# Robot vacuum cleaner

**Who it is for**
- Owners of small flats who want floors kept clean between proper cleanings.
- Our brand sells only online. Each robot travels alone by courier, and a return costs more than we earn on it.

**What it must do**
- Pick up crumbs, hair and fine dust on hard floors and low carpet, and along skirting boards.
- Give 500 Pa of suction with the inlet closed.
- Drive at 0.25 m/s or more, and cross mat edges and door strips of 5 mm.
- Touch furniture gently and never drive down stairs.
- Shine ultraviolet light on the floor, and put it out when picked up.

**Limits**
- Passes between chair legs 420 mm apart and under furniture with a 105 mm gap.
- At most 3 kg.
- Holds 0.35 litre, or 0.1 kg, of dirt.
- Runs for one hour at a mean 20 W from a 14.4 V battery.

**Must fit our dock and adapter**
- Two sprung dock pins, 90 mm apart, press up from below, 53 mm from the wall that the robot's nose touches.
- 24 V, 0.4 A; the dock sends infrared homing beams.
- Adapter plug 5.5 x 2.1 mm.

**Shipping and ownership**
- Survives a 0.8 m drop in its carton.
- Its battery goes by ordinary parcel post.
- Emptying, filter cleaning and removing wound hair need no tools. Battery and wear parts need one cross-head screwdriver.
- Used indoors, dry, 5 to 40 °C, among dust and pet hair.

**Standards**
- IEC 60335-2-2; IEC 62471 for the light.

**Volume and cost**
- 100,000 a year.
- Factory cost of 45 USD or less.

## Design

# From the brief to the robot

## Loads

I assume 2.7 kg, or 26.5 N, with the centre of mass 14 mm ahead of the drive axles. With the caster 116 mm ahead, it carries 3.2 N and each drive wheel 11.6 N. I assume that carpet drags with a quarter of the weight, and that a carton drop gives 50 g.

## Design decisions

**1. A round body that finds its way by touch.** A square body 340 mm wide measures 481 mm across its corners and jams between the chair legs. The round one is 340 mm across and sweeps 346 mm when it turns. A laser turret 20 mm high on the 88.4 mm faceplate would make 108 mm, too tall, and it costs more. A small dome for the dock's beams brings the height to 94 mm.

**2. Throw the crumbs, suck the dust.** If the fan drew through the rollers' mouth, 182 x 26 mm, its estimated 1.9 l/s would move at only 0.4 m/s. Drawn under a lip 1 mm off the floor and 176 mm wide, the same air moves at 11 m/s. So the bin has two rooms. The rollers throw crumbs and hair into the upper one. A 2.2 mm slot behind the rollers feeds dust into the lower one.

**3. The fan rides in the bin.** A fan in the body would need an air seal that is broken at every emptying. Here only two sprung contacts part. The impeller, 42 mm across at 14,000 rpm, has a tip speed of 30.8 m/s. Half of 1.2 x 30.8² is about 569 Pa. At 13,000 rpm it would be 490 Pa, too little.

**4. A floating head with two rollers.** A soft four-flap beater and a bristle roller turn against each other, at about 1,500 and 900 rpm. A fixed head would dig into carpet. This one trails on two stubs, and the bristle roller can rise 6.9 mm. On a hard floor its rear stubs rest in the chassis, because the bristles can't carry it. Flaps and bristles then dip 0.3 to 0.5 mm into the floor line. Each roller has a 4 x 4 mm steel bar as spine and drive.

**5. Drive wheels on sprung gear arms.** With fixed wheels, a belly that slides up on a chair's foot higher than its 12 mm of clearance lifts the tyres and strands the robot. Each arm is 52.7 mm long and lets its wheel drop 20 mm. The spring gives about 270 N mm. Rated traction adds 5.4 N x 33 mm = 178 N mm. The wheel load gives 11.6 x 52.7 = 611 N mm, so the arm stays on its upper stop on a flat floor.

**6. Side brushes for the edges.** Two four-tuft brushes, 220 mm apart, sweep inward and widen the path to 379 mm. Their soft tips bend past chair legs.

**7. Twelve AA NiMH cells.** Four lithium cells would save about 160 g, but they travel under dangerous-goods rules. NiMH goes as an ordinary parcel. The pack holds 14.4 x 2 = 28.8 Wh and lies in a well behind a door in the belly.

**8. Sensing.** The bumper slides 3 mm and trips a left or a right light barrier. Four infrared sensors look down for stairs. A switch over each arm opens near the end of the wheel's drop and cuts the lamp's current through a transistor of its own, whatever the controller does.

## Needed against given

| Axis | Needed | Given |
|---|---|---|
| Drive wheel | carpet 3.3 N x 35 mm = 0.12 N m; 5 mm step 11.6 N x 18 mm = 0.21 N m, briefly | 4 mN m x 67 x 0.7 = 0.19 N m |
| Side brush | assumed 0.2 N x 79 mm = 0.016 N m | 1.2 mN m x 33.6 x 0.8 = 0.032 N m |
| Rollers, at the bristle roller | assumed 1 N on the bristles and 0.3 N on the flaps, 0.034 N m | 6 mN m x 9.8 x 0.8 = 0.047 N m |

- The wheel's outer bush carries 11.6 x 24.4 / 14.1 = 20 N on 5 x 5 mm, or 0.8 MPa.
- The last wheel gear's teeth carry 0.19 N m / 16.8 mm = 11 N, about 12 MPa on 4 mm of width.
- The caster swivels freely on a 5 mm stem with 11 mm of trail.

## Making, at 100,000 a year

- **Chassis, shells, covers, arms, housings, bin and fan:** moulded ABS. This volume pays for the moulds, and clips, bosses and ducts come free. Walls are mostly 1.8 to 2.4 mm, with draft and filleted corners.
- **Windows and clear bin floor:** moulded polycarbonate. The lamp's window is an acrylic that passes ultraviolet.
- **Gears:** moulded acetal and PA6. The five motor pinions are hobbed brass, pressed on.
- **Brush hubs and bristle core:** moulded polypropylene, drilled for tufts.
- **Beater, tyres and lips:** moulded TPE. The beater is moulded over its bar.
- **Contacts:** stamped brass and phosphor bronze, nickel-plated.
- **Wheel axles and caster stem:** cold-headed steel. Roller bars are sawn from square stock.
- **Bought:** brushed motors, battery, lamp, fine filter, bronze bushes, pins, switches and screws. One flat motor size serves the side brushes and the fan. One spring serves bumper, bin button and filter catch.

## Leads

Apart from the fan's two wires inside the bin, all leads meet at 19 plugs on the main board. Switch, roller motor, lamp and drop switches each have their own plug series, so no lead fits where it does harm. Wheel leads leave 20 mm above the arm's pivot axis and move only about 8 mm. Leads to the top shell have loops, so it can be lifted 90 mm and unplugged.

## Assembly

1. Build the wheel arms, side drives, head, bin and top shell as units.
2. Fit charging plates, sensor windows, caster, lamp and side drives to the chassis.
3. Lower in the head and wheel arms, screw their housings over them and hook on the springs.
4. Fit the main board and plug in.
5. Plug in the top shell, lower it, fit the two corner caps and drive five screws from below, two of them through the caps.
6. Add wheel covers, battery, door and side brushes, then slide in the bin.

The owner presses a button and draws the bin out. Its floor swings open, and a sprung catch frees the fine filter. A latched retainer frees both rollers.

## Check against the brief

- **420 mm between chair legs:** met, 379 mm over the tufts going straight. In a turn the hard body sweeps 346 mm and the tufts bend.
- **105 mm gap:** met, 94 mm at the dome.
- **3 kg:** met by estimate, 2.7 kg.
- **0.25 m/s:** met at rated motor speed, 5,500 / 67 rpm on a 70 mm tyre, or 0.30 m/s at 12 V. To be tested near the end of a charge, when the pack falls below that.
- **5 mm steps:** to be tested. They need a short overload and good grip.
- **0.35 litre, 0.1 kg:** to be tested. The upper room has about 0.45 litre gross, but much of it lies above the mouth's lower edge, so it depends on how the dirt heaps.
- **Pick-up:** to be tested. On carpet the rollers do most of the work.
- **500 Pa:** met at 14.4 V by the sum, with 569 Pa; missed below about 13.5 V, where the fan falls under 13,100 rpm. Its motor must be wound to reach 14,000 rpm at the pack's 10.9 V cut-off and be pulsed down above that; to be tested near the end of a charge too.
- **One hour at 20 W:** the hour is met by the sum, the 20 W missed. The fan's 14,000 rpm brings the mean to about 21.5 W, and 28.8 / 21.5 gives 80 minutes on a new pack; to be tested. Cells of 1.5 Ah would leave 21.6 / 21.5, or 60 minutes, with nothing to spare. Either 1.5 W must be saved or the buyer must allow it.
- **Gentle touch and stairs:** to be tested.
- **Light out when picked up:** met in a level lift, once a wheel has dropped about 18 mm; open when tipped. Tipped up by its nose, the robot stands on the rear edge of its belly, 145 mm behind the axles, where it has 12 mm of clearance. A slope of (18 + 12) / 145, or 12 degrees, then lets both wheels drop that far, and their switches put the light out without the controller. Up to that angle the lamp's window is at most 53 mm off the floor. There it depends on the floor sensors and controller, and a fault leaves it shining at eyes near the floor. The caster needs a sprung stem with a switch that cuts the lamp as the nose lifts. Neither is in the model yet; to be tested.
- **Dock and adapter:** met in size, 29 x 17 mm plates on 90 mm centres, 53 mm behind the nose, and a 5.5 x 2.1 jack. Pins pressing with more than 26.5 x 14 / 120 = 3.1 N together would lift the nose, so the buyer must tell us their force. Charging and homing are to be tested.
- **Ordinary parcel post:** met by NiMH.
- **No tools for emptying, filter and hair:** met for bin, filter and rollers; missed for the side brushes, which have one screw each. Their hubs must clip on instead. The clip's grip has to be worked out and tested, so that carpet doesn't pull a brush off and a hand still does.
- **One screwdriver for battery and wear parts:** met with a size 1 driver. The battery door, side brushes and suction lips all have 2.9 mm screws; 2.2 mm screws would take a size 0 as well. A tyre also means taking off the top shell and the wheel's housing, whose screws are 2.9 mm too.
- **Carton drop and standards:** to be tested. At 50 g the battery loads its door with 172 N; the hold of the door's screws and tongues has to be worked out first.
- **5 to 40 °C:** not shown. The heat of motors and battery has to be measured at 40 °C.
- **45 USD:** not costed; quotes must settle it before release. Touch navigation, brushed motors and shared parts serve it.

Still open against dust and pet hair: the gear arms have only a plain butt seam, and the caster has no seal. The seam must get a tongue and groove, and the caster's stem a felt ring. A trade-off I accept: a bin drawn out more than about 20 mm leaves its rails and must be held.

The side brushes' clip, the caster's sprung stem and switch, and the seals of arms and caster aren't drawn yet, and the robot can't be released without them.

design.py (build123d, millimetres) builds the pieces and their assembly, and ends with product, the parts list, where each made piece names the folder of its shop programs. Part 1 of 4:

FILE: design.py
"""Round robot vacuum cleaner, standing on its wheels: its nose points to -y, its left side to +x."""

from functools import cache
from math import acos, atan2, cos, degrees, dist, pi, radians, sin, tan

from build123d import *


SIDES = (1, -1)  # left, right
DRAFT, LAND, LEAD = 0.6, 2.4, 0.4  # LEAD: the chamfer at the mouth of a seat
WALL, THIN, CASE_WALL = 2.4, 2, 1.8
BLEND, ROOF_BLEND, CLOSE_BLEND, THIN_BLEND = 1, 0.9, 0.7, 0.5  # inside corners between walls: half a wall; less under the roof, beside a close neighbour and on thin walls
LAP = 0.05  # by which a fillet on the ramp runs into the walls that it joins
SHUT_OFF = 3  # the lean of an edge along which the halves of a mould close on each other
SEAM = 0.3  # round doors and covers
BACKLASH = 0.12  # of the module, off each tooth
PIN_FIT, PRESS_FIT = 0.02, 0.08  # off a moulded hole: for a pin, and for a bush, tuft or knurled shaft
KNURL = 0.08  # over the diameter of the motors' shafts; it is drawn smooth, at the size of its crests
BIG, SMALL = 2.9, 2.2  # tapping screws
PILOT_PC = 2.5  # the big screw in polycarbonate
PILOT, CLEAR, BOSS = {BIG: 2.3, SMALL: 1.75}, {BIG: 3.2, SMALL: 2.5}, {BIG: 6.4, SMALL: 4.8}

# Body
BODY_R, NOSE_R, SHOULDER_Y = 170, 163, -1
BELLY, SPLIT, TOP = 12, 33, 86  # heights
ROOF = TOP - WALL
RAMP_Y, FLAT_R, RAMP_R, RAMP_RISE, RIM_TUCK = 4, 145, 161, 7, 6.5
COVE_R, COVE_RISE, COVE_SLOPE = 2, 1.2, 40  # inside, between ramp and rim
COVER_T, LEDGE, HEAD_SEAT, COVER_BOSS_TOP, COVER_BOSS_D = 2.2, 3, 15.4, 17.2, 9.6
TUBE_TOP, NOSE_WALL_TOP = 62, 60
SHELL_SCREWS, NOSE_SCREW, CAP_SCREW = (75, -23), (0, -143), (124, 94)
DOOR_X, DOOR_Y, DOOR_SCREW = 49.5, (-96, -18), (54.5, -77)
VENT_X, VENT_YS = 16.5, (-67.5, -60, -52.5)
LABEL_X, LABEL_Y = 27.5, (-48.5, -21.5)
TONGUE_X, TONGUE_W, TONGUE_REACH, TONGUE_Z = 28, 10, 2, (16.55, 18)  # the door is gated at the tip of one tongue
COVER_SCREWS, COVER_Y = ((127, -71), (56.5, -18)), (-67, -48)
PLUG_BAY = (-12, 12, -34, -20.5)  # the pack is plugged into the main board from below
WELL_X, WELL_Y, WELL_TOP = 45.5, (-90, -26), 45  # battery well
PACK, PACK_Y = (88, 52, 29.5), -63  # 2 x 6 AA cells of 14.5 x 50.5, sleeved
PLATE_AT, PLATE_L, PLATE_W, PLATE_T, PLATE_CORNER = (45, -116.5), 29, 17, 0.4, 0.8
SCOOP_R, SCOOP_DEPTH, SCOOP_BEARINGS = (142.5, 149.5, 158), 1.2, (-65, -42)  # in the ramp, from each plate to its side brush
TAB_W, TAB_L, PLATE_BEND = 4, 3, 0.4
CLIFFS, CLIFF_L, CLIFF_W, CLIFF_H, CLIFF_EYE = ((50.5, -140), (144.5, -55)), 27, 10, 16, 5.2
CLIFF_T, RAMP_SLOPE = 1.5, degrees(atan2(RAMP_RISE, RAMP_R - FLAT_R))
LAMP_AT, LAMP_W, LAMP_L, LAMP_EAR, LAMP_SEAT = (74.5, -87.5), 18, 36, 15.5, 22
GATE_MARKS = ((115, 39.5), (-115, 39.5), (58, -90), (-58, -90))
FLOOR_RIBS = ((46.5, 109, -31, -29.2), (46.5, 100, -66.8, -65), (26, 62, -126, -124.2), (14, 15.8, -102, -91), (112, 150, 62, 63.8))
BAY_X, BAY_Y, BIN_BAY_X = 110, (-12, 78), 105.8
FACE_R, FACE_T, FACE_PEGS = 138, 2.4, ((0, 20), (100, 30), (-100, 30), (0, 120))
KEYS, KEY_Y, KEY_TRAVEL, BEACON_Y, BEACON_D = ((0, 26), (27, 14), (-27, 14)), -82, 0.55, -122, 18  # (x, diameter)
CONE_R, CONE_FOOT = 4.4, 6  # the reflector in the beacon's dome
WIRE_FORKS = (((80, 44, 76.5), 23), ((82, 32, 76), 23))  # for the leads of the switch and the jack, with their headings
FRONT_OPENING_Y, GATE_RELIEF = -16, (14, 0.7)  # the faceplate is hollowed over the stub of the top shell's gate
BAY_BEARING, BAY_BEVEL = 44.2, 2.4  # the rim's corner at the bin's bay, and the bevel's width at its foot
NICHE_X, NICHE_Y, ROCKER_Z, JACK_Z = 143, (58, 82), 68, 47

# Bumper
BUMPER_R, BUMPER_WALL, BUMPER_FOOT, BUMPER_END, BUMPER_TRAVEL = 169.4, 2.2, 25, -7, 3
END_RIB = 1.6
SHELF_R, SHELF = 142, 83.3  # the top shell's step under the bumper
BUMPER_PEGS, PEG_FOOT, BUMPER_PLAY = ((62, -141), (144, -53)), 74, 0.4
SPRING_X, SPRING_Y, SPRING_D, SPRING_WIRE, SPRING_L = 30, -154, 5, 0.4, 10
FLAG_AT, WINDOW_X, WINDOW_Z = (84, -127), 128, (63, 76)
WINDOW_GATE, WINDOW_RELIEF = 6, 0.4  # the rebate's lower edge is let back at the stub of the window's gate

# Caster
CASTER_Y, CASTER_WELL_R, CASTER_ROOF, TURRET_R, TURRET_Z = -123, 25, 32, 24, (6.5, 26)
SKID_R, SKID_SLOPE, AXLE_PAD_Z = 11, 24, 8  # the turret's underside is a cone that rides up a sill
TRAIL, ROLLER_R, ROLLER_W, ROLLER_HUB = 11, 11.5, 9, (9, 16)
SNAP_THROAT = 2.8  # the 3 mm axle is pushed through it into its seats
STEM_D, STEM_Z, COLLAR_D, SLEEVE_TOP, GROOVE_D, GROOVE_Z = 5, (25, 47), 8, 44, 4, (44.2, 45)

# Gears: (module, teeth, shift)
PINION, FIRST_WHEEL, FIRST_PINION = (0.5, 10, 0.4), (0.5, 44, -0.4), (0.6, 12, 0.4)
SECOND_WHEEL, SECOND_PINION, AXLE_WHEEL = (0.6, 48, -0.4), (0.8, 11, 0.4), (0.8, 42, -0.4)
SIDE_WHEEL = (0.5, 58, -0.4)
ROLLER_PINION, HEAD_WHEEL, HEAD_PINION = (0.6, 12, 0.3), (0.6, 50, -0.3), (0.6, 28, 0.3)
BRUSH_WHEEL, BEATER_WHEEL = (0.6, 66, -0.3), (0.6, 22, -0.3)


def centres(a, b):
    return a[0] * (a[1] + b[1]) / 2


# Wheel arms, along their length from the pivot and across from the inboard face
TYRE_R, TYRE_W, TYRE_X, RIM_R, TREAD_BARS = 35, 17, 133, 30, 22
PIVOT_Y, ARM_X, ARM_SEAM, ARM_W, ARM_DROP = -49, 112.6, 11.4, 18.4, 22
FIRST_AT = centres(PINION, FIRST_WHEEL)
SECOND_AT = FIRST_AT + centres(FIRST_PINION, SECOND_WHEEL)
ARM_L = SECOND_AT + centres(SECOND_PINION, AXLE_WHEEL)
ARM_RISE = 90 - degrees(acos((TYRE_R - SPLIT) / ARM_L))
AXLE_Y = PIVOT_Y + ARM_L * cos(radians(ARM_RISE))
NOSE_DRUM, WAIST_DRUM, AXLE_DRUM, BEAD = 14.4, 17.2, 19.7, 0.6
ARM_LUGS = ((37, 17.6), (37, -17.6), (65.6, 16.6), (65.6, -16.6))
ARM_PLANES, GEAR_W = (2.4, 6.9, 11.4), 4
HUB_SINK = 1.2  # of each cluster's hub, which makes room for its pin's boss
ARM_PIN_L, ARM_PIN_FEET, SIDE_PIN_L, SIDE_PIN_FOOT = 16, (0.75, 3.2), 14, 25.6  # the pins lie in blind holes
ARM_PIN_SEAT, ARM_PIN_SLOT = 2.04, 0.15  # in the lid the first pin has a slot along the arm, which takes up the scatter of the pins' distance
SLEEVE_D, TRUNNION_D, FIN_W, FIN_T, FIN_H = 28.4, 6, 8, 3, 38
AXLE_D, AXLE_Z, AXLE_BUSH, AXLE_BUSH_Z = 5, (2.2, 35.2), (5, 8, 5), (2, 16.1)
AXLE_GEAR_W = 4.4  # the outer bush stands out of the lid and takes the gear's thrust, so that its gate runs free
AXLE_SQUARE, AXLE_SHOULDER = 3.4, 25.7  # the square drives the hub, and the round shank behind it steadies it
WELL_IN, WELL_MID, WELL_OUT, WELL_FRONT, WELL_REAR = 112, 132, 152, (-64.6, -35.5), (28, 33, 45)
ARCH_IN, ARCH_WALL = 130.4, 1.5  # the inboard side of the arch over a tyre leaves room for the wheel's end play and lean; its wall passes the drop switch
HOUSING_ROOF, HOUSING_EAR, HOUSING_SCREWS, HOOK_Y = 57, 4, ((114.5, 40), (141, 51.5), (140.4, -42.2), (100, -67)), 31
DROP_SWITCH, DROP_EAR, DROP_EAR_Z = (12.8, 7.2, 5.8), 11, (3, 4.2)  # it lies on the housing's roof, behind the arm's fin
PLUNGER_D, PLUNGER_OUT, PLUNGER_TRAVEL, PLUNGER_PRESS = 3, 3, 1.2, 0.9
WHEEL_MOTOR = (24.4, 31, 17)  # size 370: can, length, M3 holes apart

# Side brushes
SIDE_AT, SIDE_ANGLES, DISH_R, DISH_DEPTH = (110, -86.5), (36, 0), 22, 2.5
HUB_R, HUB_Z, HUB_H, TUFT_R, TUFT_Z, TUFT_DROOP, TUFT_D, TUFT_SPREAD = 13, 4, 9.3, 79, 7.4, 15, 3, 15
SIDE_STEP = centres(PINION, SIDE_WHEEL)
SIDE_CASE_R, SIDE_CASE_Z, SIDE_PLANES, SIDE_SQUARE = 17, (27, 38.4), (29.4, 34), 5
SIDE_EARS = (-dist(SIDE_AT, COVER_SCREWS[0]), 55.5)
FLAT_MOTOR = (32, 19.5, 20)  # size 500: can, length, M2.5 holes apart

# Cleaning head: places are (y, z)
BEATER_AT, BEATER_R, BEATER_ANGLE, SLIT_PITCH = (11, 13.5), 13.8, -70, 36.6
BRUSH_AT, BRUSH_R, BRUSH_ANGLE, CORE_D, GUARD_D = (51.5, 26.5), 27, -60, 14, 34
HOOD_R = (15.5, 28.2)  # over the beater and over the bristle roller
HOOD_NOTCH_X, SPIGOT_D, SPIGOT_L = (-43, -24), 4.8, 1  # spigots centre the hood in the cheeks
SPOUT_Y, SPOUT_Z = (73.5, 78.6, 85), (18, 46.5)  # the hood's side walls, and their step into the bin's mouth
TUFT_PITCH, TUFT_TWIST, TUFTS_A_SIDE, ROW_ANGLES, TUFT_HOLE = 4.1, 5.8, 20, (-45, 45, 135, 225), (1.8, 3.5)
ROLLER_X, ROLLER_L, BAR, BAR_L, WINDOW_PITCH = 3, 176, 4, 189, 69
HEAD_X, GEAR_WALL_X, GEAR_SEAM_X, CHEEK_X, HEAD_Y, HEAD_Z = 107.5, -86.5, -99.5, 93, (-10, 75.5), (3.5, 66.5)
IDLER_ANGLE, MOTOR_ANGLE = 94, 150  # from the beater and from the first cluster
HEAD_PIN_L, HEAD_PIN_FEET = 18, (-87.5, -88.4)  # in blind holes
HEAD_PLANES, ROLLER_BUSH = (-94.5, -99, -103.5), (10, 13, 4)
JOURNAL_D, JOURNAL_FLANGE = 12, 1.2
FLOAT_Y, FLOAT_STOP_Y, FLOAT_ANGLES, STUB_D = -27, 22, (0, 5), 6  # the lower stop sets the rollers on a hard floor; the bristle roller can rise 6.9
HEAD_BEVEL = (12, 8.5)  # at the front of the gear case's foot
HOOD_SCREWS, GEAR_SCREWS = ((-3.5, 24.5), (57, 60)), ((70.5, 8.5), (70.5, 48), (33, 8.5), (-5, 46), (36, 61.5))
RETAINER_LATCH_X, RETAINER_CATCH, RETAINER_SWING = (99.8, 104.4), BEATER_AT[1] + CASE_WALL + 0.05, 97
RETAINER_PIN, RETAINER_HOLE, RETAINER_LATCH_Y, HOOD_PILOT = (-4, 9.5), 2 - PIN_FIT, 64, 9.3
ROLLER_MOTOR = (27.7, 38, 16)  # size 385: can, length, M2.5 holes apart

# Bin
BIN_X, BIN_RAIL_X, BIN_Y, BIN_TOP, DECK = 104.5, 108, 80.5, 79, 28
BIN_SCREWS, MOUTH_X, MOUTH_Z = ((98, 123), (49, 149.5)), (-88, 94.5), (42, 68)
FLOOR_X, FLOOR_SEAT, HINGE_AT, KNUCKLE_X, KNUCKLE_HOLE = 95, 15.3, (137.5, 15), (40, 53, 66), 2.15
LATCH_X, LATCH_Y, LATCH_Z = 101.9, (84.5, 89), 24
BARB_BACK = ((LATCH_X - 0.1, LATCH_Z - 0.22), (LATCH_X + 0.95, LATCH_Z + 0.39))
FLOOR_Y, EJECTOR_MARKS = 80.1, ((82, 97), (46, 126.8))
LIP_X, LIP_T, LIP_END, LIP_SCREWS, LIP_SEAT = 94, 1.3, 92, ((0, 89), (87, 89), (-87, 89)), BELLY - 3.2
SLOT_X, SLOT_Y, SLOT_BRIDGES, SLOT_GAP, DAM_TOP = 88, (82.5, 84.7), (0, 45), 1, 20.4  # the suction slot between the lips, and the air's gap under the front one
FILTER_X, FILTER_RIBS = 76, ((0, 0), (17, 17), (39.5, 31), (66, 45))  # a rib's x at the front and at the rear
FILTER_PROPS, PLENUM_ROOF = (96, 114), 35.4  # props on the clear floor keep the filter in; the plenum lies over it
HATCH_X, HATCH_Y, CATCH_X, CATCH_Y, CATCH_ROOF, CATCH_PEG_Y, CATCH_TRAVEL = 39.5, (119.7, 145.6), 13.5, (146.3, 164), 24, 155, 2.5
FINE_FILTER, FINE_AT = (70, 19, 12), (0, 131.8, 20)
FAN_Y, FAN_DECK, FAN_H, IMPELLER_R, EYE_R, BLADES, FAN_SCREWS = 142, 38, 11, 21, 11, 7, (33, 152)
VOLUTE_H, OUTLET_Y, MOTOR_WELL_D, FAN_PEG_X, FAN_PEG_D = 19, (22, 30), 33.4, 38.5, 2.4
EXHAUST_X, EXHAUST_ZS, EXHAUST_H, FAN_TONGUE = (-25, 1), (38.1, 42.1, 46.1, 50.1, 54.1), 2.8, 85
BUTTON_Y, BUTTON_X, BUTTON_PEG_X, BUTTON_TRAVEL, BUTTON_FLOOR, THUMB_X = 150, 28, 22, 3, 74.4, 15
BIN_PLATE_AT, LEAF_SCREW_Y, LEAF_ROOT, LEAF_T, LEAF_W = (30, 106), 64, 77, 0.5, 7

# Boards
BOARD_T = 1.6
MAIN_AT, MAIN_SIZE, MAIN_HOLES = (0, -64, 53), (132, 88), ((40, 31), (-40, 31), (40, -20), (-40, -20))
KEY_BOARD_AT, KEY_BOARD_SIZE, KEY_BOARD_HOLES = (0, -97, 74.9), (92, 72), ((41, 15), (-41, 15), (20, -20), (-20, -20))
FRONT_Z, FRONT_R, FRONT_X, FRONT_HOLES = 66, (139, 161), 112, ((44, -139), (-44, -139), (101, -106), (-101, -106))
CLIFF_BOARD_X, CLIFF_BOARD_W = (-12.5, 19.5), 9
ENCODER_R, ENCODER_TAB, ENCODER_Z, TAG_IN, TAG_HOLE = 12, (15, 21), -32, 3.2, 2
PLUGS = {  # on the main board: x, y, turn
    "left drop": (61, 35, 90), "left wheel": (61, 15, 90), "lamp": (61, 0, 90), "left cliff": (61, -14, 90), "left brush": (61, -23, 90),
    "right drop": (-61, 35, 90), "right wheel": (-61, 15, 90), "keys": (-61, -0.5, 90), "right cliff": (-61, -14, 90), "right brush": (-61, -23, 90),
    "left nose": (44, -39, 0), "right nose": (-44, -39, 0), "plates": (24, -39, 0), "front": (-25, -39, 0),
    "battery": (0, 39, 0), "switch": (13, 39, 0), "jack": (25, 39, 0), "fan": (-14, 39, 0), "roller": (-27, 39, 0)}
FRONT_PLUG, KEY_PLUG, CLIFF_PLUG, ENCODER_PLUG = (-25, -145.8), (-39, -12), (15.6, 0), (0, 14.2)
PLUG_H, PLUG_DEPTH, PLUG_AXIS, CLIFF_PLUG_H = 6, 6.25, 2.4, 4.25  # JST PH upright and lying, JST SH

# ---------------------------------------------------------------- sketches and features


def polar(radius, angle, centre=(0, 0)):
    return centre[0] + radius * cos(radians(angle)), centre[1] + radius * sin(radians(angle))


def bearing_of(a, b):
    return degrees(atan2(b[1] - a[1], b[0] - a[0]))


def both(*points):
    """Each point on the left and on the right."""
    return [(side * x, y) for x, y in points for side in SIDES]


def symmetric(*points):
    """A closed outline from its left half."""
    return [*points, *[(-p[0], *p[1:]) for p in reversed(points)]]


def rect(x0, x1, y0, y1, radius=0):
    with BuildSketch() as sketch:
        with Locations(((x0 + x1) / 2, (y0 + y1) / 2)):
            RectangleRounded(abs(x1 - x0), abs(y1 - y0), radius) if radius else Rectangle(abs(x1 - x0), abs(y1 - y0))
    return sketch.sketch


def discs(diameter, *centres):
    with BuildSketch() as sketch:
        with Locations(*(centres or [(0, 0)])):
            Circle(diameter / 2)
    return sketch.sketch


def slot(a, b, width):
    with BuildSketch() as sketch:
        with Locations(((a[0] + b[0]) / 2, (a[1] + b[1]) / 2)):
            SlotCenterToCenter(dist(a, b), width, rotation=bearing_of(a, b))
    return sketch.sketch


def outline(*corners):
    """A polygon; a third number rounds that corner."""
    turning = sum(a[0] * b[1] - b[0] * a[1] for a, b in zip(corners, corners[1:] + corners[:1]))
    with BuildSketch() as sketch:
        Polygon(*[c[:2] for c in corners][::1 if turning > 0 else -1], align=None)
        for corner in corners:
            if any(corner[2:]):
                fillet(sketch.vertices().sort_by_distance((*corner[:2], 0))[0], corner[2])
    return sketch.sketch


def link(a, radius_a, b, radius_b):
    """Two circles and their common tangents."""
    way, lean = bearing_of(a, b), degrees(acos((radius_a - radius_b) / dist(a, b)))
    with BuildSketch() as sketch:
        with BuildLine():
            tail = ThreePointArc(*[polar(radius_a, way + turn, a) for turn in (lean, 180, -lean)])
            nose = ThreePointArc(*[polar(radius_b, way + turn, b) for turn in (-lean, 0, lean)])
            Line(tail @ 1, nose @ 0)
            Line(nose @ 1, tail @ 0)
        make_face()
    return sketch.sketch


def grown(profile, by):
    with BuildSketch() as sketch:
        add(profile)
        offset(amount=by, kind=Kind.INTERSECTION)
    return sketch.sketch


def united(profiles):
    with BuildSketch() as sketch:
        add(list(profiles))
    return sketch.sketch


def paired(profile):
    """A sketch on the left with its mirror image on the right."""
    with BuildSketch() as sketch:
        add(profile)
        mirror(about=Plane.YZ)
    return sketch.sketch


def drafted(profile, start, end, draft=DRAFT, on=Plane.XY):
    """A sketch, true to size at start, extruded to end; its sides lean in by the draft."""
    way, solids = Vector(0, 0, end - start), []
    for face in profile.faces():
        solid = Solid.extrude(Pos(0, 0, start) * face, way)
        if draft:
            sides = [f for f in solid.faces() if abs(f.normal_at().Z) < 0.5]
            solid = solid.draft(sides, Plane((0, 0, start), z_dir=way), draft)
        solids.append(on.location * solid)
    return Part(solids)


def pad(profile, start, end, draft=DRAFT, on=Plane.XY):
    add(drafted(profile, start, end, draft, on))


def pocket(profile, start, end, draft=DRAFT, on=Plane.XY):
    add(drafted(profile, start, end, draft, on), mode=Mode.SUBTRACT)


def inside_corners(part, *levels, longer=0, on=Plane.XY):
    """The sharp edges at which two faces close in on each other; with levels, those that lie at one of these heights over a plane."""
    sides = {}
    for face in part.faces():
        for edge in face.edges():
            if edge.length > longer and (not levels or any(max(abs(on.z_dir.dot(edge @ share) - z) for share in (0, 0.4, 1)) < 0.01 for z in levels)):
                sides.setdefault(edge, []).append((face.normal_at(edge @ 0.5), edge % 0.5))
    return ShapeList(edge for edge, pair in sides.items() if pair[0][0].cross(pair[-1][0]).dot(pair[0][1]) < -0.5)


def upright(edges):
    return edges.filter_by(lambda edge: abs((edge % 0.5).Z) > 0.8)


def over(profile, edges):
    """The edges whose middles lie over a sketch."""
    return edges.filter_by(lambda edge: any(face.is_inside((*tuple(edge @ 0.5)[:2], 0)) for face in profile.faces()))


def rooted(walls, level):
    """Walls, ribs or bosses with a fillet round their feet, on a patch of the flat floor at this level."""
    feet = []
    for wall in walls.solids():
        box = wall.bounding_box()
        stood = wall + drafted(grown(rect(box.min.X, box.max.X, box.min.Y, box.max.Y), 2 * BLEND), level, level - 0.5, 0)
        feet.append(stood.fillet(BLEND, inside_corners(stood, level)))
    return feet


def turned(*profile):
    """A solid of revolution about z from corners (radius, z)."""
    with BuildPart() as part:
        revolve(Plane.XZ * outline(*profile), Axis.Z)
    return part.part


def teeth(module, count, shift=0):
    """An involute spur gear of 20 degrees, with a tooth on +x."""
    pitch, pressure = module * count / 2, radians(20)
    base, root, tip = pitch * cos(pressure), pitch + module * (shift - 1.25), pitch + module * (shift + 1)
    involute = lambda angle: tan(angle) - angle
    half = lambda r: degrees((pi / 2 + 2 * shift * tan(pressure) - BACKLASH) / count + involute(pressure) - involute(acos(min(base / r, 1))))
    foot = max(base, root) if base > root + 0.15 * module else root
    radii = (foot, (foot + tip) / 2, tip)
    edges = []
    for k in range(count):
        at = 360 * k / count
        edges.append(Edge.make_three_point_arc(*[polar(r, at - half(r)) for r in radii]))
        edges.append(Edge.make_line(polar(tip, at - half(tip)), polar(tip, at + half(tip))))
        edges.append(Edge.make_three_point_arc(*[polar(r, at + half(r)) for r in reversed(radii)]))
        gap = [polar(r, at + half(foot)) for r in sorted({foot, root}, reverse=True)] + [polar(r, at + 360 / count - half(foot)) for r in sorted({foot, root})]
        edges += [Edge.make_line(a, b) for a, b in zip(gap, gap[1:])]
    return Sketch([Face(Wire(edges))])


def bosses(points, foot, tip, screw=BIG, depth=None, on=Plane.XY):
    """Screw bosses with their pilot holes."""
    pad(discs(BOSS[screw] + 2 * abs(tip - foot) * tan(radians(DRAFT)) * (abs(tip - foot) > 15), *points), foot, tip, on=on)
    pocket(discs(PILOT[screw], *points), tip, tip + (depth or abs(tip - foot) - 0.5) * (1 if foot > tip else -1), 0.55, on)


def lead_in(profile, floor, mouth, on=Plane.XY):
    """The chamfer at the mouth of a bore."""
    pocket(grown(profile, LEAD), mouth, mouth + (LEAD + 0.1) * (1 if floor > mouth else -1), 45, on)


def seat(profile, floor, mouth, on=Plane.XY):
    """A seat that grips: a straight land at its floor, a drafted way to it, and a chamfer at its mouth."""
    land = mouth if abs(mouth - floor) < LAND + 1 else floor + (LAND if mouth > floor else -LAND)
    pocket(profile, floor, land, 0, on)
    if land != mouth:
        pocket(profile, land, mouth, -DRAFT, on)
    lead_in(profile, floor, mouth, on)


def holes(diameter, points, start, end, on=Plane.XY):
    pocket(discs(diameter, *points), start, end, 0 if abs(end - start) < 4 else 0.55, on)


# ---------------------------------------------------------------- chassis and its covers


@cache
def belly(lift=0):
    """All that lies above the underside: flat in the middle, ramped toward the rim."""
    return Pos(0, RAMP_Y, lift) * turned((0, BELLY), (FLAT_R, BELLY), (RAMP_R, BELLY + RAMP_RISE), (RAMP_R + 24, BELLY + RAMP_RISE + 5), (RAMP_R + 24, TOP + 9), (0, TOP + 9))


def ramp_z(point):
    return BELLY + (dist(point, (0, RAMP_Y)) - FLAT_R) * RAMP_RISE / (RAMP_R - FLAT_R)


def bowl(radius, tuck, inset):
    """A rim that leans in by tuck; inside the wall a cove joins it to the ramp."""
    foot, cove = BELLY - 1, BELLY + RAMP_RISE + WALL + COVE_RISE
    at_cove = radius - inset - tuck * (SPLIT - cove) / (SPLIT - foot)
    corners = [(at_cove - (cove - foot) / tan(radians(COVE_SLOPE)), foot), (at_cove, cove, COVE_R)] if inset >= THIN else [(radius - inset - tuck, foot)]
    return turned((0, foot), *corners, (radius - inset, SPLIT), (0, SPLIT))


@cache
def hull(inset=0):
    """The lower body up to the split; the nose steps in behind the bumper."""
    with BuildPart() as body:
        add(bowl(BODY_R, RIM_TUCK, inset))
        add(drafted(rect(-180, 180, SHOULDER_Y + inset, 180), SPLIT, BELLY - 1, 2), mode=Mode.INTERSECT)
        add(bowl(NOSE_R, (SPLIT - BELLY + 1) * tan(radians(2)), inset))
        add(belly(inset), mode=Mode.INTERSECT)
    return body.part


def skin(profile, depth, lift=0):
    """A patch of the underside."""
    with BuildPart() as patch:
        pad(profile, BELLY - 1, SPLIT)
        if lift is not None:
            add(belly(lift), mode=Mode.INTERSECT)
        add(belly(depth), mode=Mode.SUBTRACT)
    return patch.part


def wheel_well():
    return outline((WELL_IN, WELL_FRONT[0]), (WELL_MID, WELL_FRONT[0]), (WELL_MID, WELL_FRONT[1]), (WELL_OUT, WELL_FRONT[1]), (WELL_OUT, WELL_REAR[2]),
                   (126, WELL_REAR[2]), (126, WELL_REAR[1]), (119.5, WELL_REAR[1]), (119.5, WELL_REAR[0]), (WELL_IN, WELL_REAR[0]))


def head_bay():
    """The opening for the cleaning head, running on into the bin's bay."""
    return outline(*symmetric((BAY_X, BAY_Y[0]), (BAY_X, 66), (BAY_X + 3.3, 66), (BAY_X + 3.3, BAY_Y[1]), (BIN_BAY_X, BAY_Y[1]), (BIN_BAY_X, 102), (140, 137.5), (140, 180)))


def door_outline(gap=0):
    with BuildSketch() as door:
        add(outline(*symmetric((DOOR_X + gap, DOOR_Y[1] + gap), (DOOR_X + gap, DOOR_Y[0] - gap, 12))))
        add(slot(*both(DOOR_SCREW), 12.6 + 2 * gap))
    return door.sketch


def cover_outline(gap=0):
    x, y = COVER_SCREWS[0]
    with BuildSketch() as cover:
        add(outline((DOOR_X + SEAM - gap, COVER_Y[0] - gap), (x + 6 + gap, COVER_Y[0] - gap), (x + 6 + gap, COVER_Y[1] + gap), (WELL_IN + gap, COVER_Y[1] + gap), (WELL_IN + gap, BAY_Y[0] + gap), (DOOR_X + SEAM - gap, BAY_Y[0] + gap)))
        add(slot((x, y), (x, y + 10), 12 + 2 * gap))
    return cover.sketch


def cap_outline(gap=0):
    cap = outline((BIN_BAY_X, BAY_Y[1]), (145, BAY_Y[1], 5), (132, 97.5, 80), (118, 113.3), (BIN_BAY_X, 101.3))
    return grown(cap, gap) if gap else cap


def cliff_places():
    """Each cliff window lies along the ramp, with its +y outward."""
    return [Location((*at, ramp_z(at)), bearing_of((0, RAMP_Y), at) - 90) for at in both(*CLIFFS)]


def cliff_outline(gap=0):
    return slot(((CLIFF_W - CLIFF_L) / 2, 0), ((CLIFF_L - CLIFF_W) / 2, 0), CLIFF_W + 2 * gap)


def cliff_plan(place, profile):
    return Pos(0, 0, -place.position.Z) * place * profile


def cliff_seat(place):
    """Where a window's outer face lies, a little sunk in the ramp."""
    return place * Rot(RAMP_SLOPE, 0, 0) * Pos(0, 0, 0.15)


def cliff_wells(place):
    return drafted(cliff_plan(place, cliff_outline(-1.6) - rect(-0.7, 0.7, -6, 6) - discs(BOSS[SMALL])), place.position.Z + CLIFF_H, BELLY - 1)


def cap_holes():
    return drafted(discs(12.8, *both(CAP_SCREW)), BELLY, BELLY + WALL + 9)


def scoops(lift=0):
    """The ramp is hollowed between each charging plate and its side brush."""
    inner, deepest, outer = SCOOP_R
    height = lambda radius: ramp_z((radius, RAMP_Y)) + lift
    ring = Pos(0, RAMP_Y) * turned((inner - 1, BELLY - 1), (inner, BELLY + lift), (deepest, height(deepest) + SCOOP_DEPTH), (outer + 1, height(outer) + 0.3), (outer + 1, BELLY - 1))
    sector = outline(*[polar(radius, bearing, (0, RAMP_Y)) for radius, way in ((inner - 15, 1), (outer + 15, -1)) for bearing in SCOOP_BEARINGS[::way]])
    return ring & drafted(paired(sector), BELLY + lift - 1, BELLY + lift + 7, 35)


def side_place(side):
    """A side gearbox runs along +x from its brush's axis, away from the wheel cover's screw."""
    at, screw = (side * SIDE_AT[0], SIDE_AT[1]), (side * COVER_SCREWS[0][0], COVER_SCREWS[0][1])
    return Location((*at, 0), bearing_of(screw, at))


def side_ears():
    return [tuple((side_place(side) * Pos(x, 0)).position)[:2] for side in SIDES for x in SIDE_EARS]


def plate_slots(centre, along_x=True):
    """Slots for the two tabs of a contact plate."""
    slots = paired(rect(PLATE_L / 2 - PLATE_T - 0.05, PLATE_L / 2 + 0.8, -TAB_W / 2 - 0.2, TAB_W / 2 + 0.2))
    return Location((*centre, 0), 0 if along_x else 90) * slots


def lamp_outline(gap=0):
    return rect(-LAMP_W / 2 - gap, LAMP_W / 2 + gap, -LAMP_L / 2 - gap, LAMP_L / 2 + gap, 0.8)


def lamp_screws():
    return [(LAMP_AT[0] + side * LAMP_EAR, LAMP_AT[1]) for side in SIDES]


def main_posts():
    return [(MAIN_AT[0] + x, MAIN_AT[1] + y) for x, y in MAIN_HOLES]


def floor_ribs():
    return united(rect(*rib) for rib in FLOOR_RIBS)


def tube_bores(points, bore=7.2):
    """Deep wells for the screws that close a shell, each with a socket for the post that it meets."""
    pocket(discs(bore, *points), BELLY - 1, TUBE_TOP - THIN)
    holes(CLEAR[BIG], points, TUBE_TOP - THIN - 0.5, TUBE_TOP + 0.5)
    holes(BOSS[BIG] + 0.3, points, TUBE_TOP + 2, TUBE_TOP)


def cross_bore(diameter, at, x0, x1):
    """A round seat along x, cut on both sides; at is (y, z)."""
    for side in SIDES:
        pocket(discs(diameter, at), side * x0, side * x1, 0, Plane.YZ)


def float_slot():
    """The head's rear stub runs in this; its ends are the stops."""
    low, high = [SPLIT + (FLOAT_STOP_Y - FLOAT_Y) * sin(radians(angle)) for angle in FLOAT_ANGLES]
    return slot((FLOAT_STOP_Y, low + 0.5), (FLOAT_STOP_Y, high - 0.5), STUB_D + 1)


def stand(walls, ledges):
    """Sets walls on the chassis's floor, filleted there and where they cross the ledges behind the covers."""
    ledge = BELLY + 2 * COVER_T
    behind_covers = drafted(ledges, BELLY - 1, ledge + 2 * BLEND)
    add(rooted(walls, BELLY + WALL))
    add([foot for wall in rooted(walls, ledge) for foot in wall.intersect(behind_covers) or ()])


def on_ramp(walls, thickness):
    """Walls with a fillet round their feet where they stand on the ramp, and the ring of the ramp under them."""
    ring = Pos(0, RAMP_Y) * turned(*[(r, ramp_z((r, RAMP_Y)) + thickness) for r in (FLAT_R - 3, RAMP_R + 20)], (RAMP_R + 20, BELLY - 2), (FLAT_R - 3, BELLY - 2))
    stood = (ring + walls).solids().sort_by(SortBy.VOLUME)[-1]
    ramp = stood.faces().sort_by(SortBy.AREA).filter_by(GeomType.CONE)[-1]
    return stood.fillet(BLEND, [edge for edge in inside_corners(stood) if edge in ramp.edges()])


def arm_notches():
    """For the head's arms."""
    return drafted(paired(rect(CHEEK_X - 1.7, BAY_X - 0.7, BAY_Y[0] - 3, BAY_Y[0] + 1)), SPLIT + 1, SPLIT - 9, SHUT_OFF)


@cache
def make_chassis():
    floor, caster = BELLY + WALL, (0, CASTER_Y)
    cover_screws, tubes = both(*COVER_SCREWS, DOOR_SCREW), [*both(SHELL_SCREWS), NOSE_SCREW]
    battery_well, ledges = rect(-WELL_X, WELL_X, *WELL_Y, 3), paired(cover_outline(LEDGE) + cap_outline(THIN + SEAM)) + door_outline(THIN + SEAM)
    pack_ribs = paired(rect(19, 21, PACK_Y + PACK[1] / 2 + 0.3, WELL_Y[1] + 1))
    with BuildPart() as chassis:
        # Walls round the openings, saddles for the arms, and ledges behind the covers
        pad(paired(grown(wheel_well(), THIN)) + grown(head_bay(), THIN), BELLY, SPLIT)
        fillet(upright(inside_corners(chassis.part)), BLEND)
        pad(paired(rect(WELL_IN - 3.4, WELL_IN, PIVOT_Y - 17, PIVOT_Y + 17) + rect(WELL_MID, WELL_MID + 3.4, PIVOT_Y - 5, PIVOT_Y + 5)), BELLY, SPLIT)
        stand(chassis.part, ledges)
        add(skin(ledges, 2 * COVER_T))
        add(skin(united(cliff_plan(place, cliff_outline(THIN)) for place in cliff_places()), 2 * COVER_T))
        for place in cliff_places():  # the outer wells run on into the rim
            web_to_rim = [rect(-12.4, 12.4, 0, 9)] * (abs(place.position.X) > WELL_MID)
            pad(cliff_plan(place, united([cliff_outline(0.4), *web_to_rim])), BELLY, place.position.Z + CLIFF_H)
        pad(paired(slot(HOUSING_SCREWS[2], polar(7, -34, HOUSING_SCREWS[2]), 5)), BELLY, SPLIT - 1)  # web from a boss to its neighbouring well
        add(scoops(WALL))
        wells = paired(grown(wheel_well(), THIN - LAP)) + (grown(head_bay(), THIN - LAP) & discs(2 * BODY_R + 10)) + discs(2 * (CASTER_WELL_R + THIN - LAP), caster)
        add(on_ramp(drafted(wells, BELLY, SPLIT - 1) + drafted(paired(grown(rect(*FLOOR_RIBS[-1]), -LAP)), BELLY, floor + 9), WALL - LAP))
        add(hull(WALL / 2), mode=Mode.INTERSECT)
        # Wells, sleeves and posts
        box = drafted(grown(battery_well, THIN) + grown(rect(*PLUG_BAY), THIN), floor - 1, WELL_TOP + THIN).solid()
        stand(box.fillet(BLEND, inside_corners(box)), ledges)
        stand(drafted(discs(2 * (CASTER_WELL_R + THIN), caster), floor - 1, CASTER_ROOF + THIN), ledges)
        pad(discs(9.4, caster), CASTER_ROOF, SLEEVE_TOP)
        stand(drafted(discs(11.2, *tubes), floor - 1, TUBE_TOP + 1.5), ledges)
        pad(discs(2 * DISH_R + 3, *both(SIDE_AT)), floor - 0.5, floor + DISH_DEPTH, 68)
        pad(discs(14.4, *both(SIDE_AT)), floor, SIDE_CASE_Z[0])
        pad(discs(COVER_BOSS_D + 4.4, *cover_screws), floor - 1, COVER_BOSS_TOP + THIN)
        pad(discs(BOSS[BIG], *cover_screws[2:]), floor, 28)
        bosses(side_ears(), floor - 1, SIDE_CASE_Z[1] - THIN, depth=9.6)
        bosses(both(*HOUSING_SCREWS), floor - 1, SPLIT, depth=13)
        bosses(main_posts(), WELL_TOP + 0.5, MAIN_AT[2], depth=7)
        bosses(lamp_screws(), floor - 1, LAMP_SEAT, SMALL, 7)
        add(rooted(drafted(paired(rect(54, 62, -103.2, -100.8)), floor - 1, MAIN_AT[2]), floor))  # rests for the main board
        stand(drafted(paired(floor_ribs()), floor - 1, floor + 10), ledges)
        add(belly(WALL / 2), mode=Mode.INTERSECT)
        # The shell, with the land round the caster
        add(hull() - hull(WALL))
        pad((discs(2 * NOSE_R) - discs(2 * (NOSE_R - WALL))) & rect(-180, 180, -180, -18), SPLIT, NOSE_WALL_TOP)  # wall behind the bumper
        land = outline(*symmetric((30, CASTER_Y + 2), (21, -151), (9, -153)))
        add(skin(land, WALL / 2, -0.8) & belly().moved(Pos(0, -30, 0)))
        add(drafted(discs(2 * CASTER_WELL_R + 4.4, caster) & rect(-30, 30, -160, CASTER_Y), BELLY, BELLY + 5, -20) - belly(WALL / 3))
        # Openings
        pocket(paired(wheel_well()) + head_bay(), BELLY - 1, SPLIT + 1)
        fillet(over(paired(grown(wheel_well(), BLEND)), upright(inside_corners(chassis.part, longer=10))), BLEND)
        pocket(battery_well, BELLY - 1, WELL_TOP)
        pocket(discs(2 * CASTER_WELL_R, caster), BELLY - 1, CASTER_ROOF)
        pad(pack_ribs, WELL_TOP + 1, floor + 6)
        fillet(inside_corners(chassis.part, WELL_TOP, longer=3) + over(grown(pack_ribs, BLEND), upright(inside_corners(chassis.part, longer=20))), CLOSE_BLEND)
        fillet(inside_corners(chassis.part, CASTER_ROOF, CASTER_ROOF + THIN, WELL_TOP + THIN, floor + DISH_DEPTH, longer=18), BLEND)
        pocket(paired(rect(70, 106, -62, -35, 3)), BELLY - 1, floor + 3)  # hatch under each wheel motor
        pocket(discs(2 * DISH_R + 5.6, *both(SIDE_AT)), BELLY - 1, BELLY + DISH_DEPTH, 70)
        add(skin(paired(cover_outline(SEAM) + cap_outline(SEAM)) + door_outline(SEAM), COVER_T, None), mode=Mode.SUBTRACT)
        add(scoops(), mode=Mode.SUBTRACT)
        for place in cliff_places():  # a rebate for the window, and behind it two wells with an opaque wall between them
            top = place.position.Z + CLIFF_H
            add(drafted(cliff_plan(place, cliff_outline(0.25)), BELLY - 1, top).split(Plane(cliff_seat(place)).offset(CLIFF_T), Keep.BOTTOM), mode=Mode.SUBTRACT)
            add(cliff_wells(place), mode=Mode.SUBTRACT)
            pocket(cliff_plan(place, discs(PILOT[SMALL])), top, top - 12, 0.55)
        add(arm_notches(), mode=Mode.SUBTRACT)
        for at in both(PLATE_AT):  # a seam round each charging plate
            pocket(Pos(*at) * (rect(-PLATE_L / 2 - 1.8, PLATE_L / 2 + 1.8, -PLATE_W / 2 - 1.1, PLATE_W / 2 + 1.1, 1.2) - rect(-PLATE_L / 2 - 1, PLATE_L / 2 + 1, -PLATE_W / 2 - 0.3, PLATE_W / 2 + 0.3, 0.6)), BELLY - 0.1, BELLY + 0.3, 3)
        pocket(Pos(*LAMP_AT) * lamp_outline(0.1), floor + 3, BELLY - 1)
        pocket(plate_slots(PLATE_AT) + plate_slots((-PLATE_AT[0], PLATE_AT[1])), BELLY - 0.2, floor + 0.2, 0)
        pocket(paired(rect(TONGUE_X - TONGUE_W / 2 - 0.4, TONGUE_X + TONGUE_W / 2 + 0.4, DOOR_Y[1] - 5.5, DOOR_Y[1] + SEAM)), BELLY, floor + 2.5)
        pocket(rect(*PLUG_BAY, 1.5), BELLY, WELL_TOP + THIN + 0.2)
        # Seats and screw holes
        cross_bore(SLEEVE_D + 0.3, (PIVOT_Y, SPLIT), WELL_IN - 4, WELL_IN + 1)
        cross_bore(TRUNNION_D + 0.3, (PIVOT_Y, SPLIT), WELL_MID - 1, WELL_MID + 4)
        cross_bore(STUB_D + 0.3, (FLOAT_Y, SPLIT), BAY_X - 1, WELL_IN + 1)
        for side in SIDES:
            pocket(float_slot(), side * (BAY_X - 1), side * (WELL_IN + 1), 0, Plane.YZ)
        pocket(discs(STEM_D + 0.35, caster), CASTER_ROOF, SLEEVE_TOP, 0.55)
        lead_in(discs(STEM_D + 0.35, caster), SLEEVE_TOP, CASTER_ROOF)
        pocket(discs(10.6, *both(SIDE_AT)), SIDE_CASE_Z[0], floor + 4)
        pocket(discs(8.4, *both(SIDE_AT)), floor + 4, BELLY, 0.55)
        pocket(discs(COVER_BOSS_D + 0.4, *cover_screws), BELLY, COVER_BOSS_TOP)
        pocket(discs(PILOT[BIG], *cover_screws), COVER_BOSS_TOP, 25.6, 0.55)
        add(cap_holes(), mode=Mode.SUBTRACT)
        tube_bores(tubes)
        pocket(discs(3.4, *GATE_MARKS), BELLY - 0.1, BELLY + 0.5, 45)
    return chassis.part


def sunk_screws(points):
    """Bosses behind a cover, in which the heads of its screws lie sunk."""
    pad(discs(COVER_BOSS_D, *points), BELLY + COVER_T - 0.1, COVER_BOSS_TOP)
    add(belly(), mode=Mode.INTERSECT)
    pocket(discs(6.8, *points), BELLY - 0.5, HEAD_SEAT)
    holes(CLEAR[BIG], points, HEAD_SEAT - 0.5, COVER_BOSS_TOP + 0.5)


def door_tongue(profile, side):
    """A side view, carried across a tongue's width between leaning flanks."""
    flanks = drafted(rect(side * TONGUE_X - TONGUE_W / 2, side * TONGUE_X + TONGUE_W / 2, DOOR_Y[0], DOOR_Y[1] + 20), BELLY, SPLIT, SHUT_OFF)
    return drafted(profile, -DOOR_X, DOOR_X, 0, Plane.YZ) & flanks


def make_battery_door():
    inside = BELLY + COVER_T
    with BuildPart() as door:
        add(skin(door_outline(), COVER_T))
        sunk_screws(both(DOOR_SCREW))
        for y in VENT_YS:
            pocket(rect(-VENT_X, VENT_X, y - 0.9, y + 0.9), BELLY, inside, 3)
        pocket(outline((-LABEL_X, LABEL_Y[0], 1.5), (LABEL_X - 3, LABEL_Y[0]), (LABEL_X, LABEL_Y[0] + 3), (LABEL_X, LABEL_Y[1], 1.5), (-LABEL_X, LABEL_Y[1], 1.5)), BELLY, BELLY + 0.3, 3)
        pad(paired(rect(24, 25.4, PACK_Y - 22, PACK_Y + 22)), inside, WELL_TOP - PACK[2] - 0.1, 3)  # rails under the pack
        tongue = outline((DOOR_Y[1] - 3.5, BELLY + 0.5), (DOOR_Y[1], BELLY), (DOOR_Y[1] + 0.06, TONGUE_Z[0]), *[(DOOR_Y[1] + TONGUE_REACH, z) for z in TONGUE_Z], (DOOR_Y[1] - 2.5, inside + 4))
        add([door_tongue(tongue, side) for side in SIDES])  # they hook into the chassis
    return door.part


@cache
def make_left_wheel_cover():
    with BuildPart() as cover:
        add(skin(cover_outline(), COVER_T))
        sunk_screws(COVER_SCREWS)
        pad(rect(71, 105, -61, -36, 2) - rect(72.4, 103.6, -59.6, -37.4, 1), BELLY + COVER_T, BELLY + COVER_T + 2.5, 3)  # rim in the hatch
    return cover.part


def mirrored(piece, plane=Plane.YZ):
    with BuildPart() as other:
        add(piece)
        mirror(about=plane, mode=Mode.REPLACE)
    return other.part


def make_right_wheel_cover():
    return mirrored(make_left_wheel_cover())


@cache
def make_left_corner_cap():
    with BuildPart() as cap:
        pad(discs(12.4, CAP_SCREW), BELLY, TUBE_TOP + 1.5)
        add(belly(1), mode=Mode.INTERSECT)
        add(skin(cap_outline(), COVER_T))
        tube_bores([CAP_SCREW], 8.4)
    return cap.part


def make_right_corner_cap():
    return mirrored(make_left_corner_cap())


TAB_REACH = WALL + 2 * PLATE_T + TAB_L - 2 * (PLATE_BEND + PLATE_T) + pi / 2 * (PLATE_BEND + PLATE_T / 2)  # before it is bent over


def make_contact_plate(set_over=True):
    """A plated strip; its two tabs pass through the wall and are bent over behind it."""
    x, behind, bend = PLATE_L / 2, WALL + PLATE_T, PLATE_BEND
    tab = [(x - 2, 0), (x + PLATE_T + 0.4, 0, bend + PLATE_T)]
    if set_over:
        tab += [(x + 0.8, behind + PLATE_T, bend + PLATE_T), (x + 0.8 - TAB_L, behind + PLATE_T), (x + 0.8 - TAB_L, behind), (x + 0.4, behind, bend)]
    else:
        tab += [(x + 0.8, TAB_REACH), (x + 0.4, TAB_REACH)]
    with BuildPart() as plate:
        pad(outline(*tab, (x + 0.4, PLATE_T, bend), (x - 2, PLATE_T)), -TAB_W / 2, TAB_W / 2, 0, Plane.XZ)
        mirror(about=Plane.YZ)
        pad(rect(-x, x, -PLATE_W / 2, PLATE_W / 2, PLATE_CORNER), 0, PLATE_T, 0)
    return plate.part


def make_cliff_window():
    """A dark pane that passes infrared; its edge is bevelled, so that it goes straight up into the sloping ramp."""
    width = CLIFF_W / cos(radians(RAMP_SLOPE))
    with BuildPart() as window:
        pad(slot(((width - CLIFF_L) / 2, 0), ((CLIFF_L - width) / 2, 0), width), 0, CLIFF_T, RAMP_SLOPE)
    return window.part


def make_lamp_window():
    """Of an acrylic that passes ultraviolet."""
    with BuildPart() as window:
        pad(lamp_outline(), WALL, 0)
        pad(rect(-LAMP_W / 2 - 1.8, LAMP_W / 2 + 1.8, -LAMP_L / 2 + 3, LAMP_L / 2 - 3), WALL, WALL + 1.6, 3)
        pocket(lamp_outline(-1.6), WALL + 1.6, 1.9, 3)
        for k in range(-2, 3):  # flutes along the tube, and ribs across it on the inner face
            pocket(rect(3 * k - 0.6, 3 * k + 0.6, -LAMP_L / 2 + 2, LAMP_L / 2 - 2), 0, 0.4, 40)
        for k in range(-5, 6):
            pad(rect(-LAMP_W / 2 + 1.4, LAMP_W / 2 - 1.4, 2.8 * k - 0.7, 2.8 * k + 0.7), 1.9, 2.3, 40)
    return window.part


# ---------------------------------------------------------------- top shell and bumper: above their lower edges


def bin_outline(x, gap=0):
    return outline(*symmetric((x + gap, BIN_Y - gap), (x + gap, x - 2 - gap / 2), (138.5 + gap, 137.5 - gap / 2), (138.5 + gap, 180)))


def key_outline(gap=0):
    with BuildSketch() as keys:
        for x, diameter in KEYS:
            add(discs(diameter + 2 * gap, (x, KEY_Y)))
    return keys.sketch


def key_posts():
    return [(KEY_BOARD_AT[0] + x, KEY_BOARD_AT[1] + y) for x, y in KEY_BOARD_HOLES]


def niche_holes():
    """For the main switch (panel hole 19.2 x 12.9) and the charging jack (M8)."""
    middle = sum(NICHE_Y) / 2
    return drafted(rect(middle - 6.45, middle + 6.45, ROCKER_Z - 9.6, ROCKER_Z + 9.6) + discs(8.2, (middle, JACK_Z)), NICHE_X, NICHE_X - 2.8, 0, Plane.YZ)


def dome(inset):
    """The top shell's body: full height behind the shoulder, a shelf lower under the bumper."""
    lean = (TOP - SPLIT) * tan(radians(DRAFT))
    step = (SHELF_R + 0.4 - inset, SHELF - inset, 0 if inset else BLEND), (SHELF_R - inset, TOP - inset)
    with BuildPart() as body:
        add(turned((0, SPLIT), (BODY_R - inset, SPLIT), (BODY_R - lean - inset, TOP - inset, 5 - inset), (0, TOP - inset)))
        add(drafted(rect(-180, 180, SHOULDER_Y + inset, 180), SPLIT, TOP), mode=Mode.INTERSECT)
        add(turned((0, SPLIT), (NOSE_R + lean - inset, SPLIT), (NOSE_R - inset, SHELF - inset), *step, (0, TOP - inset)))
    return body.part

def peg_slots(wall=0):
    """Their side play lets the bumper yaw, so that a hit on one side trips only that side's light barrier."""
    end = BOSS[BIG] / 2 + 0.1 + wall
    return paired(united(rect(x - end - BUMPER_PLAY, x + end + BUMPER_PLAY, y - end, y + BUMPER_TRAVEL + end, end - 0.5) for x, y in BUMPER_PEGS))


def spring_trough(gap=0):
    return paired(rect(SPRING_X - SPRING_D / 2 - 0.3 - gap, SPRING_X + SPRING_D / 2 + 0.3 + gap, SPRING_Y - 2.4 - gap, SPRING_Y + SPRING_L + 0.06 + gap))


def button_outline(gap=0):
    return rect(-BUTTON_X - gap, BUTTON_X + gap, BUTTON_Y - 6 - gap, BUTTON_Y + 6 + gap, 3 + gap)


def front_opening():
    """The bumper closes the front."""
    return drafted(rect(-200, 200, -200, FRONT_OPENING_Y), SPLIT - 1, SHELF - 6, SHUT_OFF)


def bay_bevel():
    """A slender bevel on each corner of the bin's bay runs out under the roof, so that the rim's edge leans."""
    start = polar(BODY_R, BAY_BEARING - degrees(BAY_BEVEL / BODY_R))
    return Location((*start, 0), BAY_BEARING + 21) * rect(0, 5, -2, 6)


@cache
def make_top_shell():
    trough_floor = SHELF - SPRING_D - 0.2
    with BuildPart() as shell:
        pad(bin_outline(BIN_RAIL_X, 3.6) & rect(-150, 150, BIN_Y - 2.4, 150), ROOF + 1, SPLIT)  # walls of the bin's bay
        pad(rect(NICHE_X - 2.5, 175, NICHE_Y[0] - 2.5, NICHE_Y[1] + 2.5), ROOF + 1, SPLIT)
        add(dome(WALL / 2), mode=Mode.INTERSECT)
        add(dome(0) - dome(WALL))
        fillet(inside_corners(shell.part, SHELF - WALL), CLOSE_BLEND)
        add(front_opening(), mode=Mode.SUBTRACT)
        pocket(bin_outline(BIN_RAIL_X, 1.2) & rect(-150, 150, BIN_Y - 0.55, 190), SPLIT - 1, ROOF)
        pocket(paired(bay_bevel()), SPLIT, ROOF)
        pocket(rect(-BIN_X + 1, BIN_X - 1, BIN_Y - 4, BIN_Y + 1), SPLIT - 1, ROOF - 3)  # leaves the bin's two stops
        pocket(paired(rect(BIN_PLATE_AT[0] - LEAF_W, BIN_PLATE_AT[0] + LEAF_W, BIN_Y - 4, BIN_Y + 1)), ROOF - 4, ROOF)  # ways for the contact leaves
        pad(paired(rect(70, 71.6, BIN_Y - 1, 140)), ROOF + 1, BIN_TOP + 0.3)  # guides that keep the bin down
        pad(paired(rect(59, 60.4, -56, BIN_Y - 1)) + rect(-130, 130, 8, 9.4), ROOF + 1, ROOF - 5)
        bosses([*both(SHELL_SCREWS, CAP_SCREW)], ROOF + 1, TUBE_TOP, depth=19)
        bosses([NOSE_SCREW], SHELF - 1, TUBE_TOP, depth=17)
        bosses(key_posts(), ROOF + 1, KEY_BOARD_AT[2] + BOARD_T, depth=7.4)
        bosses(FRONT_HOLES, SHELF - 1, FRONT_Z + BOARD_T, depth=12)
        fillet(inside_corners(shell.part, ROOF, SHELF - WALL), ROOF_BLEND)
        bosses(both((BIN_PLATE_AT[0], LEAF_SCREW_Y)), ROOF + 1, LEAF_ROOT, SMALL, 7.4)
        pad(paired(rect(BIN_PLATE_AT[0] + LEAF_W / 2 + 0.2, BIN_PLATE_AT[0] + LEAF_W / 2 + 1.8, LEAF_SCREW_Y - 4, LEAF_SCREW_Y + 4)), ROOF + 1, LEAF_ROOT - 1.5)
        pad(discs(3, *[polar(side * 3.15, heading + 90, at) for at, heading in WIRE_FORKS for side in SIDES]), ROOF + 1, 73)
        # Guides, spring troughs and flag slots for the bumper
        pad(peg_slots(THIN), SHELF - 1, PEG_FOOT + 0.2)
        pocket(peg_slots(), SHELF, PEG_FOOT)
        pad(spring_trough(1.7), SHELF - 1, trough_floor - 1.6)
        pocket(spring_trough(), SHELF, trough_floor)
        pocket(paired(rect(FLAG_AT[0] - 1.6, FLAG_AT[0] + 1.6, FLAG_AT[1] - 5.6, FLAG_AT[1] + BUMPER_TRAVEL + 0.6)), SHELF + 0.2, SHELF - WALL - 0.2, 0)
        # Openings in the top
        pocket(key_outline(0.3) + discs(BEACON_D + 0.2, (0, BEACON_Y)) + discs(4.2, *FACE_PEGS) + button_outline(0.3), TOP, ROOF, 3)
        pocket(rect(-THUMB_X, THUMB_X, BUTTON_Y, BODY_R + 5), TOP, ROOF, 3)  # the thumb stays on the button and draws the bin out with it
        # Niche for the main switch and the charging jack
        pocket(rect(*NICHE_Y, SPLIT + THIN, ROOF - 3, 2), 175, NICHE_X, on=Plane.YZ)
        fillet(inside_corners(shell.part, NICHE_X, on=Plane.YZ), CLOSE_BLEND)
        add(niche_holes(), mode=Mode.SUBTRACT)
    return shell.part


def make_faceplate():
    with BuildPart() as plate:
        add(turned((0, 0), (FACE_R, 0), (FACE_R - 0.03, 1.7), (FACE_R - 2, FACE_T), (0, FACE_T)))
        pad(discs(3.8, *FACE_PEGS), 0, -2.2, 3)
        pocket(discs(GATE_RELIEF[0]), 0, GATE_RELIEF[1], 75)
        pocket(key_outline(0.4) + discs(BEACON_D + 0.4, (0, BEACON_Y)), FACE_T, 0, 3)
        pocket(discs(94, (0, KEY_Y)) - discs(91, (0, KEY_Y)), FACE_T, FACE_T - 0.4, 20)
    return plate.part


def make_keypad():
    """Three silicone keys on a skirt that stands on the key board."""
    board, crown = KEY_BOARD_AT[2] + BOARD_T, TOP + FACE_T + 0.6
    with BuildPart() as keypad:
        pad(rect(-37, 37, KEY_Y - 16.5, KEY_Y + 16.5, 6), board, ROOF, 1)
        pocket(rect(-35.6, 35.6, KEY_Y - 15.1, KEY_Y + 15.1, 4.6), board, ROOF - 1, 1)
        pad(key_outline(), ROOF, crown, 1)
        pocket(key_outline(-1.4), ROOF - 1, crown - 2, 1)
        pad(discs(4, *[(x, KEY_Y) for x, _ in KEYS]), crown - 1, board + 5.25, 1)
    return keypad.part


def make_beacon_dome():
    """The eye for the dock's beams: a hollow cone of 45 degrees turns them, from all sides, down on to the receiver by total reflection."""
    r, height = BEACON_D / 2 - 0.1, CONE_FOOT + CONE_R
    with BuildPart() as cap:
        add(turned((0, CONE_FOOT), (CONE_R, height), (r - 0.3, height, 3), (r, 0), (r + 2.5, 0), (r + 2.5, -1.4), (r - 1.4, -1.4), (r - 1.7, height - 1.4, 1.6),
                   (CONE_R + 0.5, height - 1.4), (CONE_R + 0.4, CONE_FOOT - 1.1), (0, CONE_FOOT - 1.1)))
    return cap.part


def bumper_wall(outside, inside):
    """A band of the bumper's wall between two depths under its face."""
    lean = (TOP - SPLIT) * tan(radians(DRAFT))
    return turned((BUMPER_R - outside, SPLIT), (BUMPER_R - outside - lean, TOP), (BUMPER_R - inside - lean, TOP), (BUMPER_R - inside, SPLIT))


def bumper_hollow():
    """The room between the gussets."""
    return drafted(discs(2 * (BUMPER_R - BUMPER_WALL + 0.2)), BUMPER_FOOT, TOP, SHUT_OFF)


def bumper_opening(gap):
    return drafted(rect(-WINDOW_X - gap, WINDOW_X + gap, WINDOW_Z[0] - gap, WINDOW_Z[1] + gap, 4 + gap), 175, 95, on=Plane.XZ)


@cache
def make_bumper():
    lean, inner = (TOP - SPLIT) * tan(radians(DRAFT)), BUMPER_R - BUMPER_WALL
    with BuildPart() as bumper:
        add(turned((inner + 0.09, BUMPER_FOOT), (BUMPER_R - 1.1, BUMPER_FOOT), (BUMPER_R + 0.04, BUMPER_FOOT + 4), (BUMPER_R - lean, TOP, 5), (SHELF_R + BUMPER_TRAVEL + 1, TOP),
                   (SHELF_R + BUMPER_TRAVEL + 0.9, ROOF), (inner - lean + 0.03, ROOF, 0.3)))
        add((drafted(discs(2 * BUMPER_R - BUMPER_WALL - 0.4), BUMPER_FOOT, TOP) - bumper_hollow()) & drafted(rect(-180, 180, BUMPER_END - END_RIB, 0), BUMPER_FOOT, ROOF + 0.5, -DRAFT))  # a gusset in each end
        add(drafted(rect(-180, 180, -180, BUMPER_END), BUMPER_FOOT, TOP), mode=Mode.INTERSECT)
        add(bumper_opening(0), mode=Mode.SUBTRACT)
        relief = drafted(rect(-WINDOW_GATE / 2 - 1, WINDOW_GATE / 2 + 1, WINDOW_Z[0] - 1.6 - WINDOW_RELIEF, WINDOW_Z[0]), 175, 160, on=Plane.XZ)
        add(bumper_opening(1.6) + relief - Solid.revolve(Face(Wire.make_polygon([(0, 0, SPLIT), (BUMPER_R - 1.2, 0, SPLIT), (BUMPER_R - 1.2 - lean, 0, TOP), (0, 0, TOP)])), 360, Axis.Z), mode=Mode.SUBTRACT)
        bosses(both(*BUMPER_PEGS), ROOF + 0.5, PEG_FOOT, depth=10)
        pad(paired(rect(SPRING_X - 2.3, SPRING_X + 2.3, SPRING_Y - THIN, SPRING_Y + 0.03)), ROOF + 0.5, SHELF - SPRING_D + 0.2)
        pad(paired(rect(FLAG_AT[0] - 0.9, FLAG_AT[0] + 0.9, FLAG_AT[1] - 5, FLAG_AT[1])), ROOF + 0.5, FRONT_Z + 6.5)  # flags for the light barriers
    return bumper.part


def make_bumper_window():
    """A dark strip that passes infrared, welded into the bumper's rebate."""
    with BuildPart() as window:
        add(bumper_wall(-0.1, 1.2))
        add(bumper_opening(1.45), mode=Mode.INTERSECT)
    return window.part


def coil(diameter, wire, length):
    with BuildPart() as spring:
        pad(discs(diameter) - discs(diameter - 2 * wire), 0, length, 0)
    return spring.part


def make_return_spring():
    return coil(SPRING_D, SPRING_WIRE, SPRING_L)


LEAF_RUNS, LEAF_BENDS, LEAF_RADIUS, LEAF_TAIL = (8.5, 5.5, 17.5, 5), (50, -60, 45), 2, 4  # flats, and the bends between them


def leaf_path(offset):
    """A face of the contact leaf, from its root to its tip: each bend as three points."""
    at, heading, steps = (-LEAF_TAIL, LEAF_T / 2), 0, []
    beside = lambda point, way: polar(offset, way + 90, point)
    for run, bend in zip(LEAF_RUNS, (*LEAF_BENDS, 0)):
        start, at = at, polar(run, heading, at)
        steps.append((beside(start, heading), beside(at, heading)))
        if bend:
            hand = 90 if bend > 0 else -90
            centre = polar(LEAF_RADIUS + LEAF_T / 2, heading + hand, at)
            arc = [polar(LEAF_RADIUS + LEAF_T / 2, heading - hand + bend * k / 2, centre) for k in range(3)]
            steps.append(tuple(beside(point, heading + bend * k / 2) for k, point in enumerate(arc)))
            at, heading = arc[2], heading + bend
    return steps
